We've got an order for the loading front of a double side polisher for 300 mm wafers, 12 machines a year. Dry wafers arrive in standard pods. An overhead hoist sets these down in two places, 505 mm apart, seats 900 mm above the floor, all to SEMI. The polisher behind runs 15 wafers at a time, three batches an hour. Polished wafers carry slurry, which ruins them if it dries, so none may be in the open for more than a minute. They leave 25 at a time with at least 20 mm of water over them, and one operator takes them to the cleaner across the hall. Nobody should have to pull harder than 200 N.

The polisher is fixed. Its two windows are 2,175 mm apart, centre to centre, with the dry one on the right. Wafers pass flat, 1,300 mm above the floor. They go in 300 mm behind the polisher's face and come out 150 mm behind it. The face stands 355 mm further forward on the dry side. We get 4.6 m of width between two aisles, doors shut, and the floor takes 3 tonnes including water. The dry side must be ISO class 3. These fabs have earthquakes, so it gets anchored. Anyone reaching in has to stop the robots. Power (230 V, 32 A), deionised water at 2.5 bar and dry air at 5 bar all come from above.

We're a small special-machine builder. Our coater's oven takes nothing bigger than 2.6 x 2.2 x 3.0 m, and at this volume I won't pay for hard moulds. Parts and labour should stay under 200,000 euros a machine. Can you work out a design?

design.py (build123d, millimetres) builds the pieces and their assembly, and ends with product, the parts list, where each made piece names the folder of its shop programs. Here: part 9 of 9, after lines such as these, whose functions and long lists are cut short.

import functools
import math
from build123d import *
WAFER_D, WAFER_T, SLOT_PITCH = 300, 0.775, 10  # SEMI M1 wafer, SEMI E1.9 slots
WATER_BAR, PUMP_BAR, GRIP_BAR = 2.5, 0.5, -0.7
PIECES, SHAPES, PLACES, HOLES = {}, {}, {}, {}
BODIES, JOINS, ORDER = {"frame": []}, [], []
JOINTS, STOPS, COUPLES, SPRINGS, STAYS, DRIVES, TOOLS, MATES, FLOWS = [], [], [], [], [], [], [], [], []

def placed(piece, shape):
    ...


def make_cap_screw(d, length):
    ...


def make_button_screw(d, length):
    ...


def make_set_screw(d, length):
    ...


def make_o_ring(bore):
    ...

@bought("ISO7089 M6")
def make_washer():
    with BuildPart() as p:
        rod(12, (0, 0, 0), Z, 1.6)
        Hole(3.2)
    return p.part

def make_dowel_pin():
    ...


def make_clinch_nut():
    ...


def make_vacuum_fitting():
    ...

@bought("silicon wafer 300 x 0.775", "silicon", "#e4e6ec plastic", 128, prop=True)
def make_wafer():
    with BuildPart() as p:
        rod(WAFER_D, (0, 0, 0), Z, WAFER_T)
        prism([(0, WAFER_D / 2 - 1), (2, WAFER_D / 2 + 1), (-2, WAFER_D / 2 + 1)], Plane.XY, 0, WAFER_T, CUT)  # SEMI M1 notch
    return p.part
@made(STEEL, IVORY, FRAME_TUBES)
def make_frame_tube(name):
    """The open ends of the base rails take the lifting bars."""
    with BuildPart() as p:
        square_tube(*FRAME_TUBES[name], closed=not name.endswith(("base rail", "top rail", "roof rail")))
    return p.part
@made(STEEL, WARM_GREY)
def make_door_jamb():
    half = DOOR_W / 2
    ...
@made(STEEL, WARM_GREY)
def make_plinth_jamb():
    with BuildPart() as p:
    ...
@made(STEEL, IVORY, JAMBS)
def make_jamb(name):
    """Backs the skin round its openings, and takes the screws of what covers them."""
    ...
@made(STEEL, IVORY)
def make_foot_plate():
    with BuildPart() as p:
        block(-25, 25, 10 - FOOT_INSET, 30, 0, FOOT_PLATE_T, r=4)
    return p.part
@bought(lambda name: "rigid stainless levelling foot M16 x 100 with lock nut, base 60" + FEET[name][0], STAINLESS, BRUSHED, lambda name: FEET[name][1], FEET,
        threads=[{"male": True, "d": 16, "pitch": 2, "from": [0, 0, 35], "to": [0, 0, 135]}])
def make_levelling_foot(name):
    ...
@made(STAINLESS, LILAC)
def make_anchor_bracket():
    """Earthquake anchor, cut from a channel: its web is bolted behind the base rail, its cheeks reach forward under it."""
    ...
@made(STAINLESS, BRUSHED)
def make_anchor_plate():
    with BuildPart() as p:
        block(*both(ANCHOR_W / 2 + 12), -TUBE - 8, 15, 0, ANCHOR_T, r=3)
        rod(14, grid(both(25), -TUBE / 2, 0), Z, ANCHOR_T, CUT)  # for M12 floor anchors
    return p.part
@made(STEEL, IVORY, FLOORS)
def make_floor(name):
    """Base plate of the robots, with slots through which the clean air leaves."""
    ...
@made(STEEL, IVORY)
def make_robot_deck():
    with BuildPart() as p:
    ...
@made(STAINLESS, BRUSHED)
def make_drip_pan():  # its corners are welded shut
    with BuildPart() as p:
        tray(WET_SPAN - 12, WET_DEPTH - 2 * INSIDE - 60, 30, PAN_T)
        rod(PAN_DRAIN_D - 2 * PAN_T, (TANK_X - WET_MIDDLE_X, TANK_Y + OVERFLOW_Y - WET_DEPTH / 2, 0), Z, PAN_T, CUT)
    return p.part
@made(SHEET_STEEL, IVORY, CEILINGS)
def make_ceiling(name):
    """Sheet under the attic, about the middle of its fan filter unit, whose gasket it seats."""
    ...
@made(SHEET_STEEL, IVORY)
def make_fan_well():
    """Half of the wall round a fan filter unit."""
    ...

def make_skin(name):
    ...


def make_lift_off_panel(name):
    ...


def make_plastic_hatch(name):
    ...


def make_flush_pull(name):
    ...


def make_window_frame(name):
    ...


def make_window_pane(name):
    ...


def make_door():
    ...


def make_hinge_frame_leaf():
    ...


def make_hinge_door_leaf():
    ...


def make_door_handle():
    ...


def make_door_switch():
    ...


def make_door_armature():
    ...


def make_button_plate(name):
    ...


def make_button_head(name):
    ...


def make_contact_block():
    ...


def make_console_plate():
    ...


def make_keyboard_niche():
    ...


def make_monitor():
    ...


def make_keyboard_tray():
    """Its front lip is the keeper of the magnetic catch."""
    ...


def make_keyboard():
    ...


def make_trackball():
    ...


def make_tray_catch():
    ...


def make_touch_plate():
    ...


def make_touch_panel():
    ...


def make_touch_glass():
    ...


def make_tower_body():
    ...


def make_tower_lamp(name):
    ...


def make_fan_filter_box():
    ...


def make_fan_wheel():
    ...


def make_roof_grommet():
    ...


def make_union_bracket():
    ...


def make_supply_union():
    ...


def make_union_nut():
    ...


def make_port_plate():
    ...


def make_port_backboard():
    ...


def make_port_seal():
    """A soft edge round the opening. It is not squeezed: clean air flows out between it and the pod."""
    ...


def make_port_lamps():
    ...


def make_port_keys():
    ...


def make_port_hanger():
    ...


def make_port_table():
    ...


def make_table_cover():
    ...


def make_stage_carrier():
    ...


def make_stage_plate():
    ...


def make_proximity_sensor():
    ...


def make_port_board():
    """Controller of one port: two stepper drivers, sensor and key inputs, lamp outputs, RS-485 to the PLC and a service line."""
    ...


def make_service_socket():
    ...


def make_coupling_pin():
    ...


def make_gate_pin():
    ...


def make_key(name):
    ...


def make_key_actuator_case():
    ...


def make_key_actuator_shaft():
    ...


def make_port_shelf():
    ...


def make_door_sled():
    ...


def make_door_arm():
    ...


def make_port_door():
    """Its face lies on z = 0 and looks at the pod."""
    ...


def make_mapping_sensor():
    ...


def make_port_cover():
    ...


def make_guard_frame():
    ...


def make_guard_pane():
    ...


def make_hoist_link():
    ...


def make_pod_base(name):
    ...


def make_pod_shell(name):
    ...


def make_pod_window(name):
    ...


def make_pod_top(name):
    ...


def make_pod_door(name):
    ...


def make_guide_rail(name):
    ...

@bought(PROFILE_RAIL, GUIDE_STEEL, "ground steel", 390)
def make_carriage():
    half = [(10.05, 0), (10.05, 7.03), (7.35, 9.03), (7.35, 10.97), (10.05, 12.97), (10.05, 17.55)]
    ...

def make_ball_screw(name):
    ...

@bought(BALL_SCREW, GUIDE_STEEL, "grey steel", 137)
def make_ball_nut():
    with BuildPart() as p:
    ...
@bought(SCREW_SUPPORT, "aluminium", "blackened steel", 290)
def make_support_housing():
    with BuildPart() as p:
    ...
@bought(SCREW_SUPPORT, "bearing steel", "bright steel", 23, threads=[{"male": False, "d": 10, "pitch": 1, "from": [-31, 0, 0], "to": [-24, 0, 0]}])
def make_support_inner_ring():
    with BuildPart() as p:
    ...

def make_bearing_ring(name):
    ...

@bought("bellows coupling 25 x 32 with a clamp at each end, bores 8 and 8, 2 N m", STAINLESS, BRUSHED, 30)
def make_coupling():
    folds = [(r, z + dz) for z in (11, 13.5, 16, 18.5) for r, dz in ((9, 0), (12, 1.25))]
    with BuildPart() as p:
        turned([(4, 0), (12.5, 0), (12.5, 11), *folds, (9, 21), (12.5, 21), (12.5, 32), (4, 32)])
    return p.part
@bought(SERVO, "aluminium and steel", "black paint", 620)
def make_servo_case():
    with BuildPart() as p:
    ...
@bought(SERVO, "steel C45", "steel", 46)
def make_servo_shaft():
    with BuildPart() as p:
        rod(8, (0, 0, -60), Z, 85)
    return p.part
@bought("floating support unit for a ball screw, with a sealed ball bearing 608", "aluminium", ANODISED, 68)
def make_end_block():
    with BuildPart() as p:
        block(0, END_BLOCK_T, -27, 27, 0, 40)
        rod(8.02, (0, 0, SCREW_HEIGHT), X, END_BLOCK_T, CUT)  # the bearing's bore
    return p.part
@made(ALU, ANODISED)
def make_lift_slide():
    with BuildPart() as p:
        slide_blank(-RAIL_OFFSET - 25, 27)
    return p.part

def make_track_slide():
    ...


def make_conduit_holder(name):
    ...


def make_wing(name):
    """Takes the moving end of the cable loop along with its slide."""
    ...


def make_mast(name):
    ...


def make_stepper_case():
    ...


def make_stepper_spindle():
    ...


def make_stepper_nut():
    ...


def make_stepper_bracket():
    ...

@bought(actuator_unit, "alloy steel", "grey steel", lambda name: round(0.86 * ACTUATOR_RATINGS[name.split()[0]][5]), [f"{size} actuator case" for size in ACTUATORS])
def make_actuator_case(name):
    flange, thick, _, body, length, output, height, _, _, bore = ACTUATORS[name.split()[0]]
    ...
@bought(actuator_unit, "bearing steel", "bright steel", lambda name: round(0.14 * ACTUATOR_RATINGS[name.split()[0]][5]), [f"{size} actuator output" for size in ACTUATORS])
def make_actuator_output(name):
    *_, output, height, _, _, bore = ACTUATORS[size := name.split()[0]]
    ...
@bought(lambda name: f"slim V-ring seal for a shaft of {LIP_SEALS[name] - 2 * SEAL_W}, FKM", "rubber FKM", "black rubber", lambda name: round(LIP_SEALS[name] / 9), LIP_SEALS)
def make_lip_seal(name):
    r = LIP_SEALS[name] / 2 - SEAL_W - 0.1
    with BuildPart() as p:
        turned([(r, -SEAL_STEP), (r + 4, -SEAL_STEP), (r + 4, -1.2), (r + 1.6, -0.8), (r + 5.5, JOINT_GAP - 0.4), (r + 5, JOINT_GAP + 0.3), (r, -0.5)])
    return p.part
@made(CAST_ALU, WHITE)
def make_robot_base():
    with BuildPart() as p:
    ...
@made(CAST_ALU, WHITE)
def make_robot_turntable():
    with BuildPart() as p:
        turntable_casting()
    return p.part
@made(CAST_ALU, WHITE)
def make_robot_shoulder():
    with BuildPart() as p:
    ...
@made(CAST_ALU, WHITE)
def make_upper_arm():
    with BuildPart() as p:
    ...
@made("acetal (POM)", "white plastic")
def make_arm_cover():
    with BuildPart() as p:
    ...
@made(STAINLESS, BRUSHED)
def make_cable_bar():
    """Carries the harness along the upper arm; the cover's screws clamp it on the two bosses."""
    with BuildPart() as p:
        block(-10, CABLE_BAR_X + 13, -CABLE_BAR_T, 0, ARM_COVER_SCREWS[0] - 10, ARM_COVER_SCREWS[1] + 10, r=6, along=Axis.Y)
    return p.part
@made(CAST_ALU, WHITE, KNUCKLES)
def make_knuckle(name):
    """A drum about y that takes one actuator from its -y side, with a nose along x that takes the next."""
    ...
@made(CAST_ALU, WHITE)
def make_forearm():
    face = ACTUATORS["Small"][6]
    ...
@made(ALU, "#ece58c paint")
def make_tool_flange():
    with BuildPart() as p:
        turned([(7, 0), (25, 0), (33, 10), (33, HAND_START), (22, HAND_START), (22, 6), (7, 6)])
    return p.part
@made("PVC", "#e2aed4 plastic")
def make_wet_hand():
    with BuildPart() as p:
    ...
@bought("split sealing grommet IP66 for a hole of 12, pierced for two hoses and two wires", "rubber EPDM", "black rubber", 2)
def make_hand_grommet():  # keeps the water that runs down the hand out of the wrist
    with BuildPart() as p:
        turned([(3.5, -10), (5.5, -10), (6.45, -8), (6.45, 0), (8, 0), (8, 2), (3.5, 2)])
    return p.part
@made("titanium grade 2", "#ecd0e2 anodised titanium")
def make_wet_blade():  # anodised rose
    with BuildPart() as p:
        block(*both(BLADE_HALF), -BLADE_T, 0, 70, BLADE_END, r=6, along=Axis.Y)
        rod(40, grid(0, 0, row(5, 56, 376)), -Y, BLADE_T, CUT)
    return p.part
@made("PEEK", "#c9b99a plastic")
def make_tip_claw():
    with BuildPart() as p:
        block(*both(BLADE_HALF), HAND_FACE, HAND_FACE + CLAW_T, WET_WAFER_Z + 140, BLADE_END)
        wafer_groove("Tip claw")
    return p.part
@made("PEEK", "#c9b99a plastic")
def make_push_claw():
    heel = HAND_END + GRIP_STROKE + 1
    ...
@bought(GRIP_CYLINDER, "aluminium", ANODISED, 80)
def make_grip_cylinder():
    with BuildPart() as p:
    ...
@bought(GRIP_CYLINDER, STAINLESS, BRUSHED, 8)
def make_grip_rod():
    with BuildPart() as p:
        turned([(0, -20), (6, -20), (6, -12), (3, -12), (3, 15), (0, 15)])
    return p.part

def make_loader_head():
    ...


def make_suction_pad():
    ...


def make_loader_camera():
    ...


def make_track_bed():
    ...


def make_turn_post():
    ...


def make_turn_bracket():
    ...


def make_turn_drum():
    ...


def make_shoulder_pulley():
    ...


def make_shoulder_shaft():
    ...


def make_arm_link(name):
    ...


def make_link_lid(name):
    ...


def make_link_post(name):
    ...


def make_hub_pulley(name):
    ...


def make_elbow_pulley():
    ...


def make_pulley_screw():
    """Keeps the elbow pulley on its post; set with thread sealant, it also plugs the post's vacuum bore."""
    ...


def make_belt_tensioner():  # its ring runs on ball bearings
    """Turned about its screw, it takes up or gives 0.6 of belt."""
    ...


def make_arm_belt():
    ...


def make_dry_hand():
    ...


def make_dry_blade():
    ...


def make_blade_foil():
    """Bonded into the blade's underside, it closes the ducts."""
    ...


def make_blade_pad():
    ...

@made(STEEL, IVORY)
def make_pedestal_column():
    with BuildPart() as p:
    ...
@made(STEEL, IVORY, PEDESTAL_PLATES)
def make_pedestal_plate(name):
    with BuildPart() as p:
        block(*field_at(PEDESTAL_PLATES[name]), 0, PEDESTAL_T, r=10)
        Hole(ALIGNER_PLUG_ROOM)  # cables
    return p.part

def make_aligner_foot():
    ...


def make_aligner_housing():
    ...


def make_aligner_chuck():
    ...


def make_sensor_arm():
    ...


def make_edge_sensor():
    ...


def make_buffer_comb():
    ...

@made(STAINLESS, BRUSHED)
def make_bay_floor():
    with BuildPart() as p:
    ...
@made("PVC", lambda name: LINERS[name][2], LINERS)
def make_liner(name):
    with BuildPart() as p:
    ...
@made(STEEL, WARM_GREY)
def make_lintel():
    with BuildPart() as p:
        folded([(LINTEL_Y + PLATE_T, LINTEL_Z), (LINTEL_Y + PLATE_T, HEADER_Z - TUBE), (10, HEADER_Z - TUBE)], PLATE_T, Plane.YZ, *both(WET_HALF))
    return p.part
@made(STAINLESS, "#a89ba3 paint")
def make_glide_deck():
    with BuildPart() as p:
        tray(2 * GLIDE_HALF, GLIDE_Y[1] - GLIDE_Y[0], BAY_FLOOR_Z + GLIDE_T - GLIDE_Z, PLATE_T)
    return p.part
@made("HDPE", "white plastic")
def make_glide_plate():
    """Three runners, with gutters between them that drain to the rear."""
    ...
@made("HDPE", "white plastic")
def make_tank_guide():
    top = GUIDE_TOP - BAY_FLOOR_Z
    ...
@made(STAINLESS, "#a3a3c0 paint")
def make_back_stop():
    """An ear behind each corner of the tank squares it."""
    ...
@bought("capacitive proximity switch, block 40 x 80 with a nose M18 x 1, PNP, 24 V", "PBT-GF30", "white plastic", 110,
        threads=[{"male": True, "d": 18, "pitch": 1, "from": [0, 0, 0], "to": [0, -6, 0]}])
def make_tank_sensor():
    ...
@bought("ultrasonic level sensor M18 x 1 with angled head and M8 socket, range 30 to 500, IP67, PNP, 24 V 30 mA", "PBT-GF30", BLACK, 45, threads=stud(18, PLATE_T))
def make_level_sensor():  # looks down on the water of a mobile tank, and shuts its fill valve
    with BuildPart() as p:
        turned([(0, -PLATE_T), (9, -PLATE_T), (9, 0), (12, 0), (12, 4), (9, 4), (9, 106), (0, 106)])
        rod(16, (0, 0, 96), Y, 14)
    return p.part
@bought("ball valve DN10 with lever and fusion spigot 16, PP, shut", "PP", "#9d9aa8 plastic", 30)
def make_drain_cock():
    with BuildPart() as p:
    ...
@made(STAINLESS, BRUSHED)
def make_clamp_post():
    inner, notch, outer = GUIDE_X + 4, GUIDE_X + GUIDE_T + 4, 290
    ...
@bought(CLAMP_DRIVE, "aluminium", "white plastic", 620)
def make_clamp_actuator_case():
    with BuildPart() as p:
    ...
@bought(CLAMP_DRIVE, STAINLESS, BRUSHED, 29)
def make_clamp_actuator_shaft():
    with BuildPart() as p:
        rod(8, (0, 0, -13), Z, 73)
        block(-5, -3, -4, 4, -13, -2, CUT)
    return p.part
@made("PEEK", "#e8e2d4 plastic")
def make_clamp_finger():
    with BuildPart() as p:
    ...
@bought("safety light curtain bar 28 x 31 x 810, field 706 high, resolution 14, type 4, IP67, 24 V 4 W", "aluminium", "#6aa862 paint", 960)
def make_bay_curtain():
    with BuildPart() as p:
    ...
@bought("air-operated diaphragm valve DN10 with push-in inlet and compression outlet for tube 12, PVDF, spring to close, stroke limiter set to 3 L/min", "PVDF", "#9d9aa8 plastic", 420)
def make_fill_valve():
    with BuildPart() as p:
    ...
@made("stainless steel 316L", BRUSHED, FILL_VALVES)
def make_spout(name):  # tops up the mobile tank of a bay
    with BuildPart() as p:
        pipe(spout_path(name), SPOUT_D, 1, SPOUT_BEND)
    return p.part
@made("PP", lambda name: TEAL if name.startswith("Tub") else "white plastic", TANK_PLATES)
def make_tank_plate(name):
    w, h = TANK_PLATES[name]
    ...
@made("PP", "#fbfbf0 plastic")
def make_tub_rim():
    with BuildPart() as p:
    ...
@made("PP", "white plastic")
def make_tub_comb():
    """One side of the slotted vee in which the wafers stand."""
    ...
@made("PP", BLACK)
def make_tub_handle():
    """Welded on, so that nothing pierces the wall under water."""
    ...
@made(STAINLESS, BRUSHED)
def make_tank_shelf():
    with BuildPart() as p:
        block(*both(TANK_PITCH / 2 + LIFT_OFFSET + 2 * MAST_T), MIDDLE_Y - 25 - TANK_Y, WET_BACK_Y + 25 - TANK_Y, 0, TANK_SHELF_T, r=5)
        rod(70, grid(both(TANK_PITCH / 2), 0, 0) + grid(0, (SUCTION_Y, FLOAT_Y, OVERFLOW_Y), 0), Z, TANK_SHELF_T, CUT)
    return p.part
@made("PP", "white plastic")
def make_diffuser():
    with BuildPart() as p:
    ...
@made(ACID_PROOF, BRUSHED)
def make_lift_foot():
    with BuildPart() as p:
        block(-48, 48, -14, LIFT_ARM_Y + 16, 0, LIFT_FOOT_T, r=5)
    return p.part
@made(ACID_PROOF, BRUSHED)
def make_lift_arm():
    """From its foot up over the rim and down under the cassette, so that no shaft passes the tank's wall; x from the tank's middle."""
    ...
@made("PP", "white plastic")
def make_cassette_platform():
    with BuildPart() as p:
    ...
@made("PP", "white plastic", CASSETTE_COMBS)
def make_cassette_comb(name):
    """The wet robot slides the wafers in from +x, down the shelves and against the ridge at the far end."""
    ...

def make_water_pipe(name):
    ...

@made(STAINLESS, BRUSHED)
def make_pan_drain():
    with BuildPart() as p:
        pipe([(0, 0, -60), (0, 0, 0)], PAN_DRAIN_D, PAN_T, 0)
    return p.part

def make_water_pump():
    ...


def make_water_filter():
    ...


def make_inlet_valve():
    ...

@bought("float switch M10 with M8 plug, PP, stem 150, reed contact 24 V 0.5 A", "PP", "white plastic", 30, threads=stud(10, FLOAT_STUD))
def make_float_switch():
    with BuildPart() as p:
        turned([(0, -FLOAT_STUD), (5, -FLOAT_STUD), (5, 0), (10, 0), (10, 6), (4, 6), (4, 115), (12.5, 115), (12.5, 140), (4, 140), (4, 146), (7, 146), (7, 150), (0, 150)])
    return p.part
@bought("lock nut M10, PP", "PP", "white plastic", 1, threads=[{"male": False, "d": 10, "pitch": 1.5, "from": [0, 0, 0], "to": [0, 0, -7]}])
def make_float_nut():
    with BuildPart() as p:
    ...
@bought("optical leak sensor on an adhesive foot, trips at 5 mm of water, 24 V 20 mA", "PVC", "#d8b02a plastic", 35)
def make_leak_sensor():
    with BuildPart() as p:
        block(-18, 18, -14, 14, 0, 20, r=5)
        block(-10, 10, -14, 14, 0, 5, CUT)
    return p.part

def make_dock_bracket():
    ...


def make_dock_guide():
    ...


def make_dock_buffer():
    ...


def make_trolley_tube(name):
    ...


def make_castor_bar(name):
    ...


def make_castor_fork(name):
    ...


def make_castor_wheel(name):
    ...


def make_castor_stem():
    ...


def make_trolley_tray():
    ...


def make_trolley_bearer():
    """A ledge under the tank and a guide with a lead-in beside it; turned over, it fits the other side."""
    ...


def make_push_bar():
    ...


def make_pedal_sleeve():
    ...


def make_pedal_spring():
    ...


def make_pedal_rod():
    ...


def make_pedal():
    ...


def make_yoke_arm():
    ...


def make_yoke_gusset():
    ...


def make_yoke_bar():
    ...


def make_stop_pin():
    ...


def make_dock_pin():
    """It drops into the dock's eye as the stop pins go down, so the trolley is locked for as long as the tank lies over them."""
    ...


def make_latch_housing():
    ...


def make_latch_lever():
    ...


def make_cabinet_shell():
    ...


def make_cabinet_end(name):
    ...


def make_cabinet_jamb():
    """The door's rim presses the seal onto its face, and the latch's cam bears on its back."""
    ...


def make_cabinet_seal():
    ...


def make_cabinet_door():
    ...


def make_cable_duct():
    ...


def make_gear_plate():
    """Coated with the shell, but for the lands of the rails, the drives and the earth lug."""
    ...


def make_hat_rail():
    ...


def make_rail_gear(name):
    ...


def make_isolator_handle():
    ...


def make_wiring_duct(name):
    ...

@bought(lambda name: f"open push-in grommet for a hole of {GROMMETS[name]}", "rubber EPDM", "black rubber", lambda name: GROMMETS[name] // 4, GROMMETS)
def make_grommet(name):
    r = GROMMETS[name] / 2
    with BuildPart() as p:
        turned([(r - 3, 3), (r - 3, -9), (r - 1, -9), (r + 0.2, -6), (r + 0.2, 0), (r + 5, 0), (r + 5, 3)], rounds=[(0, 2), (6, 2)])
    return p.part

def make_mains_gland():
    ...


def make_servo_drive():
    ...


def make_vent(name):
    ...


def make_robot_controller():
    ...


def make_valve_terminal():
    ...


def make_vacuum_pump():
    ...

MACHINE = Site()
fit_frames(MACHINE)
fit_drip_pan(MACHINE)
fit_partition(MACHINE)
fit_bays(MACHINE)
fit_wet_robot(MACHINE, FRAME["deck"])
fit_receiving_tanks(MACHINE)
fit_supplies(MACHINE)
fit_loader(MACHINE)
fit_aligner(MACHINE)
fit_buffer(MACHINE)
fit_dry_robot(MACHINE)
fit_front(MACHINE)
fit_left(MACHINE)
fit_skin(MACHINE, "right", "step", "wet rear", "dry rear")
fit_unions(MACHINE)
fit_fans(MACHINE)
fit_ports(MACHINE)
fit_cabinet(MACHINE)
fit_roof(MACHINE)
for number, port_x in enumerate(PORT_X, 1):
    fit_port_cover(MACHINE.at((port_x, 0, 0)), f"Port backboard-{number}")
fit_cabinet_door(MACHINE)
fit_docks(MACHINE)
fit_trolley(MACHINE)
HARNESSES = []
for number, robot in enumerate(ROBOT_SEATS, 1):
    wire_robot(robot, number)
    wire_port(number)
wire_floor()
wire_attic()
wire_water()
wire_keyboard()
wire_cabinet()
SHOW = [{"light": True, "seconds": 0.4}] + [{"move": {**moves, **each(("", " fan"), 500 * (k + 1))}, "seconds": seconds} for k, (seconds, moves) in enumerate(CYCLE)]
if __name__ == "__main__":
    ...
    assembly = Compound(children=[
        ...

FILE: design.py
        *placed("Branch pipe", make_water_pipe("Branch pipe")),  # Branch pipe
        *placed("Suction pipe", make_water_pipe("Suction pipe")),  # Suction pipe
        *placed("Water pump", make_water_pump()),  # Water pump
        *placed("Water filter", make_water_filter()),  # Water filter
        *placed("Inlet valve", make_inlet_valve()),  # Inlet valve
        *placed("Return pipe", make_water_pipe("Return pipe")),  # Return pipe
        *placed("Overflow pipe", make_water_pipe("Overflow pipe")),  # Overflow pipe
        *placed("Robot controller", make_robot_controller()),  # Robot controller
        *placed("Button screw M6x10", make_button_screw(6, 10)),  # Button screw M6x10
        *placed("Valve terminal", make_valve_terminal()),  # Valve terminal
        *placed("Vacuum pump", make_vacuum_pump()),  # Vacuum pump
        *placed("Loader head", make_loader_head()),  # Loader head
        *placed("Vacuum fitting", make_vacuum_fitting()),  # Vacuum fitting
        *placed("Suction pad", make_suction_pad()),  # Suction pad
        *placed("Loader camera", make_loader_camera()),  # Loader camera
        *placed("Aligner housing", make_aligner_housing()),  # Aligner housing
        *placed("Aligner chuck", make_aligner_chuck()),  # Aligner chuck
        *placed("O ring 18x1", make_o_ring(18)),  # O ring 18x1
        *placed("Sensor arm", make_sensor_arm()),  # Sensor arm
        *placed("Edge sensor", make_edge_sensor()),  # Edge sensor
        *placed("Aligner foot", make_aligner_foot()),  # Aligner foot
        *placed("Buffer comb", make_buffer_comb()),  # Buffer comb
        *placed("Cap screw M6x30", make_cap_screw(6, 30)),  # Cap screw M6x30
        *placed("Track bed", make_track_bed()),  # Track bed
        *placed("Track guide rail", make_guide_rail("Track guide rail")),  # Track guide rail
        *placed("Track slide", make_track_slide()),  # Track slide
        *placed("Track ball screw", make_ball_screw("Track ball screw")),  # Track ball screw
        *placed("Track conduit holder", make_conduit_holder("Track conduit holder")),  # Track conduit holder
        *placed("Robot mast", make_mast("Robot mast")),  # Robot mast
        *placed("Mast conduit holder", make_conduit_holder("Mast conduit holder")),  # Mast conduit holder
        *placed("Cap screw M8x35", make_cap_screw(8, 35)),  # Cap screw M8x35
        *placed("Chain wing", make_wing("Chain wing")),  # Chain wing
        *placed("Turn post", make_turn_post()),  # Turn post
        *placed("Track wing", make_wing("Track wing")),  # Track wing
        *placed("Turn bracket", make_turn_bracket()),  # Turn bracket
        *placed("Turn drum", make_turn_drum()),  # Turn drum
        *placed("Shoulder shaft", make_shoulder_shaft()),  # Shoulder shaft
        *placed("Shoulder pulley", make_shoulder_pulley()),  # Shoulder pulley
        *placed("Inner link", make_arm_link("Inner link")),  # Inner link
        *placed("Inner link post", make_link_post("Inner link post")),  # Inner link post
        *placed("Inner hub pulley", make_hub_pulley("Inner hub pulley")),  # Inner hub pulley
        *placed("Arm bearing outer ring", make_bearing_ring("Arm bearing outer ring")),  # Arm bearing outer ring
        *placed("Arm bearing inner ring", make_bearing_ring("Arm bearing inner ring")),  # Arm bearing inner ring
        *placed("O ring 5x1", make_o_ring(5)),  # O ring 5x1
        *placed("Arm belt", make_arm_belt()),  # Arm belt
        *placed("Belt tensioner", make_belt_tensioner()),  # Belt tensioner
        *placed("Inner link lid", make_link_lid("Inner link lid")),  # Inner link lid
        *placed("Dowel pin", make_dowel_pin()),  # Dowel pin
        *placed("Set screw M3x4", make_set_screw(3, 4)),  # Set screw M3x4
        *placed("Outer link", make_arm_link("Outer link")),  # Outer link
        *placed("Elbow pulley", make_elbow_pulley()),  # Elbow pulley
        *placed("Pulley screw", make_pulley_screw()),  # Pulley screw
        *placed("Outer link post", make_link_post("Outer link post")),  # Outer link post
        *placed("Outer hub pulley", make_hub_pulley("Outer hub pulley")),  # Outer hub pulley
        *placed("Outer link lid", make_link_lid("Outer link lid")),  # Outer link lid
        *placed("Dry hand", make_dry_hand()),  # Dry hand
        *placed("Dry blade", make_dry_blade()),  # Dry blade
        *placed("Blade foil", make_blade_foil()),  # Blade foil
        *placed("Blade pad", make_blade_pad()),  # Blade pad
        *placed("Wet front lower panel", make_skin("Wet front lower panel")),  # Wet front lower panel
        *placed("Wet front middle panel", make_skin("Wet front middle panel")),  # Wet front middle panel
        *placed("Wet front upper panel", make_skin("Wet front upper panel")),  # Wet front upper panel
        *placed("Dry front lower panel", make_skin("Dry front lower panel")),  # Dry front lower panel
        *placed("Dry front middle panel", make_skin("Dry front middle panel")),  # Dry front middle panel
        *placed("Dry front upper panel", make_skin("Dry front upper panel")),  # Dry front upper panel
        *placed("Robot window pane", make_window_pane("Robot window pane")),  # Robot window pane
        *placed("Robot window frame", make_window_frame("Robot window frame")),  # Robot window frame
        *placed("Port window pane", make_window_pane("Port window pane")),  # Port window pane
        *placed("Port window frame", make_window_frame("Port window frame")),  # Port window frame
        *placed("Door switch", make_door_switch()),  # Door switch
        *placed("Door", make_door()),  # Door
        *placed("Door handle", make_door_handle()),  # Door handle
        *placed("Door armature", make_door_armature()),  # Door armature
        *placed("Hinge frame leaf", make_hinge_frame_leaf()),  # Hinge frame leaf
        *placed("Hinge door leaf", make_hinge_door_leaf()),  # Hinge door leaf
        *placed("Button screw M4x6", make_button_screw(4, 6)),  # Button screw M4x6
        *placed("Left plinth panel", make_lift_off_panel("Left plinth panel")),  # Left plinth panel
        *placed("Flush pull", make_flush_pull("Flush pull")),  # Flush pull
        *placed("Button screw M4x8", make_button_screw(4, 8)),  # Button screw M4x8
        *placed("Right plinth panel", make_lift_off_panel("Right plinth panel")),  # Right plinth panel
        *placed("Hatch panel", make_lift_off_panel("Hatch panel")),  # Hatch panel
        *placed("Clear hatch", make_plastic_hatch("Clear hatch")),  # Clear hatch
        *placed("Deep flush pull", make_flush_pull("Deep flush pull")),  # Deep flush pull
        *placed("Bay button plate", make_button_plate("Bay button plate")),  # Bay button plate
        *placed("Black button", make_button_head("Black button")),  # Black button
        *placed("Contact block", make_contact_block()),  # Contact block
        *placed("Stop button plate", make_button_plate("Stop button plate")),  # Stop button plate
        *placed("Stop button", make_button_head("Stop button")),  # Stop button
        *placed("Port button plate", make_button_plate("Port button plate")),  # Port button plate
        *placed("Green button", make_button_head("Green button")),  # Green button
        *placed("Left lower panel", make_skin("Left lower panel")),  # Left lower panel
        *placed("Left middle panel", make_skin("Left middle panel")),  # Left middle panel
        *placed("Left upper panel", make_skin("Left upper panel")),  # Left upper panel
        *placed("Bay window pane", make_window_pane("Bay window pane")),  # Bay window pane
        *placed("Bay window frame", make_window_frame("Bay window frame")),  # Bay window frame
        *placed("Valve panel", make_lift_off_panel("Valve panel")),  # Valve panel
        *placed("Drain panel", make_lift_off_panel("Drain panel")),  # Drain panel
        *placed("Tank hatch", make_plastic_hatch("Tank hatch")),  # Tank hatch
        *placed("Console plate", make_console_plate()),  # Console plate
        *placed("Keyboard niche", make_keyboard_niche()),  # Keyboard niche
        *placed("Tray catch", make_tray_catch()),  # Tray catch
        *placed("Button screw M3x6", make_button_screw(3, 6)),  # Button screw M3x6
        *placed("Monitor", make_monitor()),  # Monitor
        *placed("Keyboard tray", make_keyboard_tray()),  # Keyboard tray
        *placed("Keyboard", make_keyboard()),  # Keyboard
        *placed("Trackball", make_trackball()),  # Trackball
        *placed("Touch plate", make_touch_plate()),  # Touch plate
        *placed("Touch panel", make_touch_panel()),  # Touch panel
        *placed("Touch glass", make_touch_glass()),  # Touch glass
        *placed("Tower body", make_tower_body()),  # Tower body
        *placed("Blue lamp", make_tower_lamp("Blue lamp")),  # Blue lamp
        *placed("Green lamp", make_tower_lamp("Green lamp")),  # Green lamp
        *placed("Yellow lamp", make_tower_lamp("Yellow lamp")),  # Yellow lamp
        *placed("Red lamp", make_tower_lamp("Red lamp")),  # Red lamp
        *placed("Right lower panel", make_skin("Right lower panel")),  # Right lower panel
        *placed("Right middle panel", make_skin("Right middle panel")),  # Right middle panel
        *placed("Right upper panel", make_skin("Right upper panel")),  # Right upper panel
        *placed("Step panel", make_skin("Step panel")),  # Step panel
        *placed("Wet rear lower panel", make_skin("Wet rear lower panel")),  # Wet rear lower panel
        *placed("Wet rear upper panel", make_skin("Wet rear upper panel")),  # Wet rear upper panel
        *placed("Dry rear lower panel", make_skin("Dry rear lower panel")),  # Dry rear lower panel
        *placed("Dry rear upper panel", make_skin("Dry rear upper panel")),  # Dry rear upper panel
        *placed("Union bracket", make_union_bracket()),  # Union bracket
        *placed("Supply union", make_supply_union()),  # Supply union
        *placed("Union nut", make_union_nut()),  # Union nut
        *placed("Fan filter box", make_fan_filter_box()),  # Fan filter box
        *placed("Fan wheel", make_fan_wheel()),  # Fan wheel
        *placed("Port plate", make_port_plate()),  # Port plate
        *placed("Guard frame", make_guard_frame()),  # Guard frame
        *placed("Guard pane", make_guard_pane()),  # Guard pane
        *placed("Hoist link", make_hoist_link()),  # Hoist link
        *placed("Port backboard", make_port_backboard()),  # Port backboard
        *placed("Port seal", make_port_seal()),  # Port seal

        *placed("Port lamps", make_port_lamps()),  # Port lamps
        *placed("Port board", make_port_board()),  # Port board
        *placed("Button screw M3x8", make_button_screw(3, 8)),  # Button screw M3x8
        *placed("Port shelf", make_port_shelf()),  # Port shelf
        *placed("Sled guide rail", make_guide_rail("Sled guide rail")),  # Sled guide rail
        *placed("Proximity sensor", make_proximity_sensor()),  # Proximity sensor
        *placed("Door sled", make_door_sled()),  # Door sled
        *placed("Cap screw M5x12", make_cap_screw(5, 12)),  # Cap screw M5x12
        *placed("Port mast", make_mast("Port mast")),  # Port mast
        *placed("Gate guide rail", make_guide_rail("Gate guide rail")),  # Gate guide rail
        *placed("Gate ball screw", make_ball_screw("Gate ball screw")),  # Gate ball screw
        *placed("Stepper case", make_stepper_case()),  # Stepper case
        *placed("Stepper spindle", make_stepper_spindle()),  # Stepper spindle
        *placed("Stepper nut", make_stepper_nut()),  # Stepper nut
        *placed("Stepper bracket", make_stepper_bracket()),  # Stepper bracket
        *placed("Cap screw M3x10", make_cap_screw(3, 10)),  # Cap screw M3x10
        *placed("Port table", make_port_table()),  # Port table
        *placed("Short guide rail", make_guide_rail("Short guide rail")),  # Short guide rail
        *placed("Stage carrier", make_stage_carrier()),  # Stage carrier
        *placed("Table cover", make_table_cover()),  # Table cover
        *placed("Port keys", make_port_keys()),  # Port keys
        *placed("Stage plate", make_stage_plate()),  # Stage plate
        *placed("Coupling pin", make_coupling_pin()),  # Coupling pin
        *placed("Clamp bolt", make_key("Clamp bolt")),  # Clamp bolt
        *placed("Key actuator case", make_key_actuator_case()),  # Key actuator case
        *placed("Key actuator shaft", make_key_actuator_shaft()),  # Key actuator shaft
        *placed("Cap screw M5x35", make_cap_screw(5, 35)),  # Cap screw M5x35
        *placed("White pod base", make_pod_base("White pod base")),  # White pod base
        *placed("White pod shell", make_pod_shell("White pod shell")),  # White pod shell
        *placed("White pod top", make_pod_top("White pod top")),  # White pod top
        *placed("White pod window", make_pod_window("White pod window")),  # White pod window
        *placed("White pod door", make_pod_door("White pod door")),  # White pod door
        *placed("Port door", make_port_door()),  # Port door
        *placed("Gate pin", make_gate_pin()),  # Gate pin
        *placed("Latch key", make_key("Latch key")),  # Latch key
        *placed("Mapping sensor", make_mapping_sensor()),  # Mapping sensor
        *placed("Door arm", make_door_arm()),  # Door arm
        *placed("Cap screw M6x25", make_cap_screw(6, 25)),  # Cap screw M6x25
        *placed("Cap screw M6x35", make_cap_screw(6, 35)),  # Cap screw M6x35
        *placed("Port hanger", make_port_hanger()),  # Port hanger
        *placed("Smoked pod base", make_pod_base("Smoked pod base")),  # Smoked pod base
        *placed("Smoked pod shell", make_pod_shell("Smoked pod shell")),  # Smoked pod shell
        *placed("Smoked pod top", make_pod_top("Smoked pod top")),  # Smoked pod top
        *placed("Smoked pod door", make_pod_door("Smoked pod door")),  # Smoked pod door
        *placed("Cabinet shell", make_cabinet_shell()),  # Cabinet shell
        *placed("Cabinet jamb", make_cabinet_jamb()),  # Cabinet jamb
        *placed("Cabinet bottom", make_cabinet_end("Cabinet bottom")),  # Cabinet bottom
        *placed("Cabinet end", make_cabinet_end("Cabinet end")),  # Cabinet end
        *placed("Cable duct", make_cable_duct()),  # Cable duct
        *placed("Gear plate", make_gear_plate()),  # Gear plate
        *placed("Clinch nut", make_clinch_nut()),  # Clinch nut
        *placed("Mains gland", make_mains_gland()),  # Mains gland
        *placed("Hat rail", make_hat_rail()),  # Hat rail
        *placed("Robot supply", make_rail_gear("Robot supply")),  # Robot supply
        *placed("Control supply", make_rail_gear("Control supply")),  # Control supply
        *placed("Contactor", make_rail_gear("Contactor")),  # Contactor
        *placed("Breaker bank", make_rail_gear("Breaker bank")),  # Breaker bank
        *placed("Isolator", make_rail_gear("Isolator")),  # Isolator
        *placed("Controller", make_rail_gear("Controller")),  # Controller
        *placed("Safety relay", make_rail_gear("Safety relay")),  # Safety relay
        *placed("Terminal row", make_rail_gear("Terminal row")),  # Terminal row
        *placed("Servo drive", make_servo_drive()),  # Servo drive
        *placed("Wiring duct", make_wiring_duct("Wiring duct")),  # Wiring duct
        *placed("Riser duct", make_wiring_duct("Riser duct")),  # Riser duct
        *placed("Filter fan", make_vent("Filter fan")),  # Filter fan
        *placed("Outlet filter", make_vent("Outlet filter")),  # Outlet filter
        *placed("Isolator handle", make_isolator_handle()),  # Isolator handle
        *placed("Cabinet seal", make_cabinet_seal()),  # Cabinet seal
        *placed("Wet roof", make_skin("Wet roof")),  # Wet roof
        *placed("Dry roof", make_skin("Dry roof")),  # Dry roof
        *placed("Long roof lid", make_lift_off_panel("Long roof lid")),  # Long roof lid
        *placed("Short roof lid", make_lift_off_panel("Short roof lid")),  # Short roof lid
        *placed("Slim roof lid", make_lift_off_panel("Slim roof lid")),  # Slim roof lid
        *placed("White flush pull", make_flush_pull("White flush pull")),  # White flush pull
        *placed("Wide roof lid", make_lift_off_panel("Wide roof lid")),  # Wide roof lid
        *placed("Cross roof lid", make_lift_off_panel("Cross roof lid")),  # Cross roof lid
        *placed("Small roof lid", make_lift_off_panel("Small roof lid")),  # Small roof lid
        *placed("Side roof lid", make_lift_off_panel("Side roof lid")),  # Side roof lid
        *placed("Roof grommet", make_roof_grommet()),  # Roof grommet
        *placed("Port cover", make_port_cover()),  # Port cover
        *placed("Service socket", make_service_socket()),  # Service socket
        *placed("Cabinet door", make_cabinet_door()),  # Cabinet door
        *placed("Latch housing", make_latch_housing()),  # Latch housing
        *placed("Latch lever", make_latch_lever()),  # Latch lever
        *placed("Dock bracket", make_dock_bracket()),  # Dock bracket
        *placed("Dock guide", make_dock_guide()),  # Dock guide
        *placed("Dock buffer", make_dock_buffer()),  # Dock buffer
        *placed("Trolley pedal rail", make_trolley_tube("Trolley pedal rail")),  # Trolley pedal rail
        *placed("Trolley side rail", make_trolley_tube("Trolley side rail")),  # Trolley side rail
        *placed("Trolley end rail", make_trolley_tube("Trolley end rail")),  # Trolley end rail
        *placed("Front castor bar", make_castor_bar("Front castor bar")),  # Front castor bar
        *placed("Rear castor bar", make_castor_bar("Rear castor bar")),  # Rear castor bar
        *placed("Trolley post", make_trolley_tube("Trolley post")),  # Trolley post
        *placed("Pedal sleeve", make_pedal_sleeve()),  # Pedal sleeve
        *placed("Pedal spring", make_pedal_spring()),  # Pedal spring
        *placed("Pedal rod", make_pedal_rod()),  # Pedal rod
        *placed("Yoke arm", make_yoke_arm()),  # Yoke arm
        *placed("Yoke gusset", make_yoke_gusset()),  # Yoke gusset
        *placed("Yoke bar", make_yoke_bar()),  # Yoke bar
        *placed("Stop pin", make_stop_pin()),  # Stop pin
        *placed("Dock pin", make_dock_pin()),  # Dock pin
        *placed("Pedal", make_pedal()),  # Pedal
        *placed("Push bar", make_push_bar()),  # Push bar
        *placed("Trolley tray", make_trolley_tray()),  # Trolley tray
        *placed("Trolley bearer", make_trolley_bearer()),  # Trolley bearer
        *placed("Swivel castor fork", make_castor_fork("Swivel castor fork")),  # Swivel castor fork
        *placed("Swivel castor wheel", make_castor_wheel("Swivel castor wheel")),  # Swivel castor wheel
        *placed("Castor stem", make_castor_stem()),  # Castor stem
        *placed("Fixed castor fork", make_castor_fork("Fixed castor fork")),  # Fixed castor fork
        *placed("Fixed castor wheel", make_castor_wheel("Fixed castor wheel")),  # Fixed castor wheel
    ])

    product = {
        "name": "EFEM for a double side polisher",
        "yearly": 12,
        "pieces": {name: PIECES[name] for name in PLACES},
        "bodies": BODIES, "joins": JOINS, "joints": JOINTS, "stops": STOPS, "couples": COUPLES, "springs": SPRINGS,
        "drives": DRIVES, "tools": TOOLS, "order": ORDER, "show": SHOW,
        "carries": [{"on": ["Trolley bearer-1", "Trolley bearer-2"], "newtons": 600}],
        "fills": [{"in": "Tank bottom-1", "of": "water", "litres": 96}, {"in": "Tub bottom-1", "of": "water", "litres": 48}],
        # 230 V 32 A from the fab, by the roof and the duct to the isolator and the breaker bank: fan filter units, vacuum pump, water pump, control supply,
        #   and through the two contactors the servo drives and robot supplies.
        # Servo drives: port doors (2), track, dry lift, aligner and cassette lifts (2), each by one cable for motor, brake and encoder; a rolling loop of conduit feeds each slide.
        # 48 V 2 x 20 A from the robot supplies: by 13 A fuses and 2.5 mm2 to the robot controller, and by its own fuses (9, 9 and 3 A) to the 14 joint actuators and the loader's cameras,
        #   on supply and bus wires looped through the hollow shafts of each robot; the edge grip's reed switch is on the wet waist actuator's input.
        # 24 V 20 A from the control supply: PLC, robot controller, screens, tower, edge, tank, level and leak sensors, float switch, filter fan,
        #   valve terminal (keys, pod clamps, tank clamps, edge grip, inlet and fill valves, grip vacuum) and the two port boards, each with two steppers, four proximity sensors, three actuator switches, lamps, keys and mapping sensor.
        # Safety relay: three stop buttons, two door switches and the light curtain, each on its own cable; it drops the contactors.
        # Earth: from the terminals to the gear plate and, by ring lugs, to the floors of the frames.
        "harnesses": HARNESSES, "cables": STAYS,
        "spec": {"grams": 2500000,  # an estimate, without water
                 "wafer": WAFER_D, "volts": 230, "watts": 3000, "range_c": [18, 26], "mates": MATES, "bar": WATER_BAR, "flows": FLOWS,
                 "wetted": ["Tank bottom-1", "Tank weir-1", "Diffuser-1", "Lift arm-1", "Cassette comb-1", "Tub bottom-1", "Tub comb-1", "Wet blade-1", "Tip claw-1"],
                 "meets": ["deionised water", "silica slurry"]},
    }
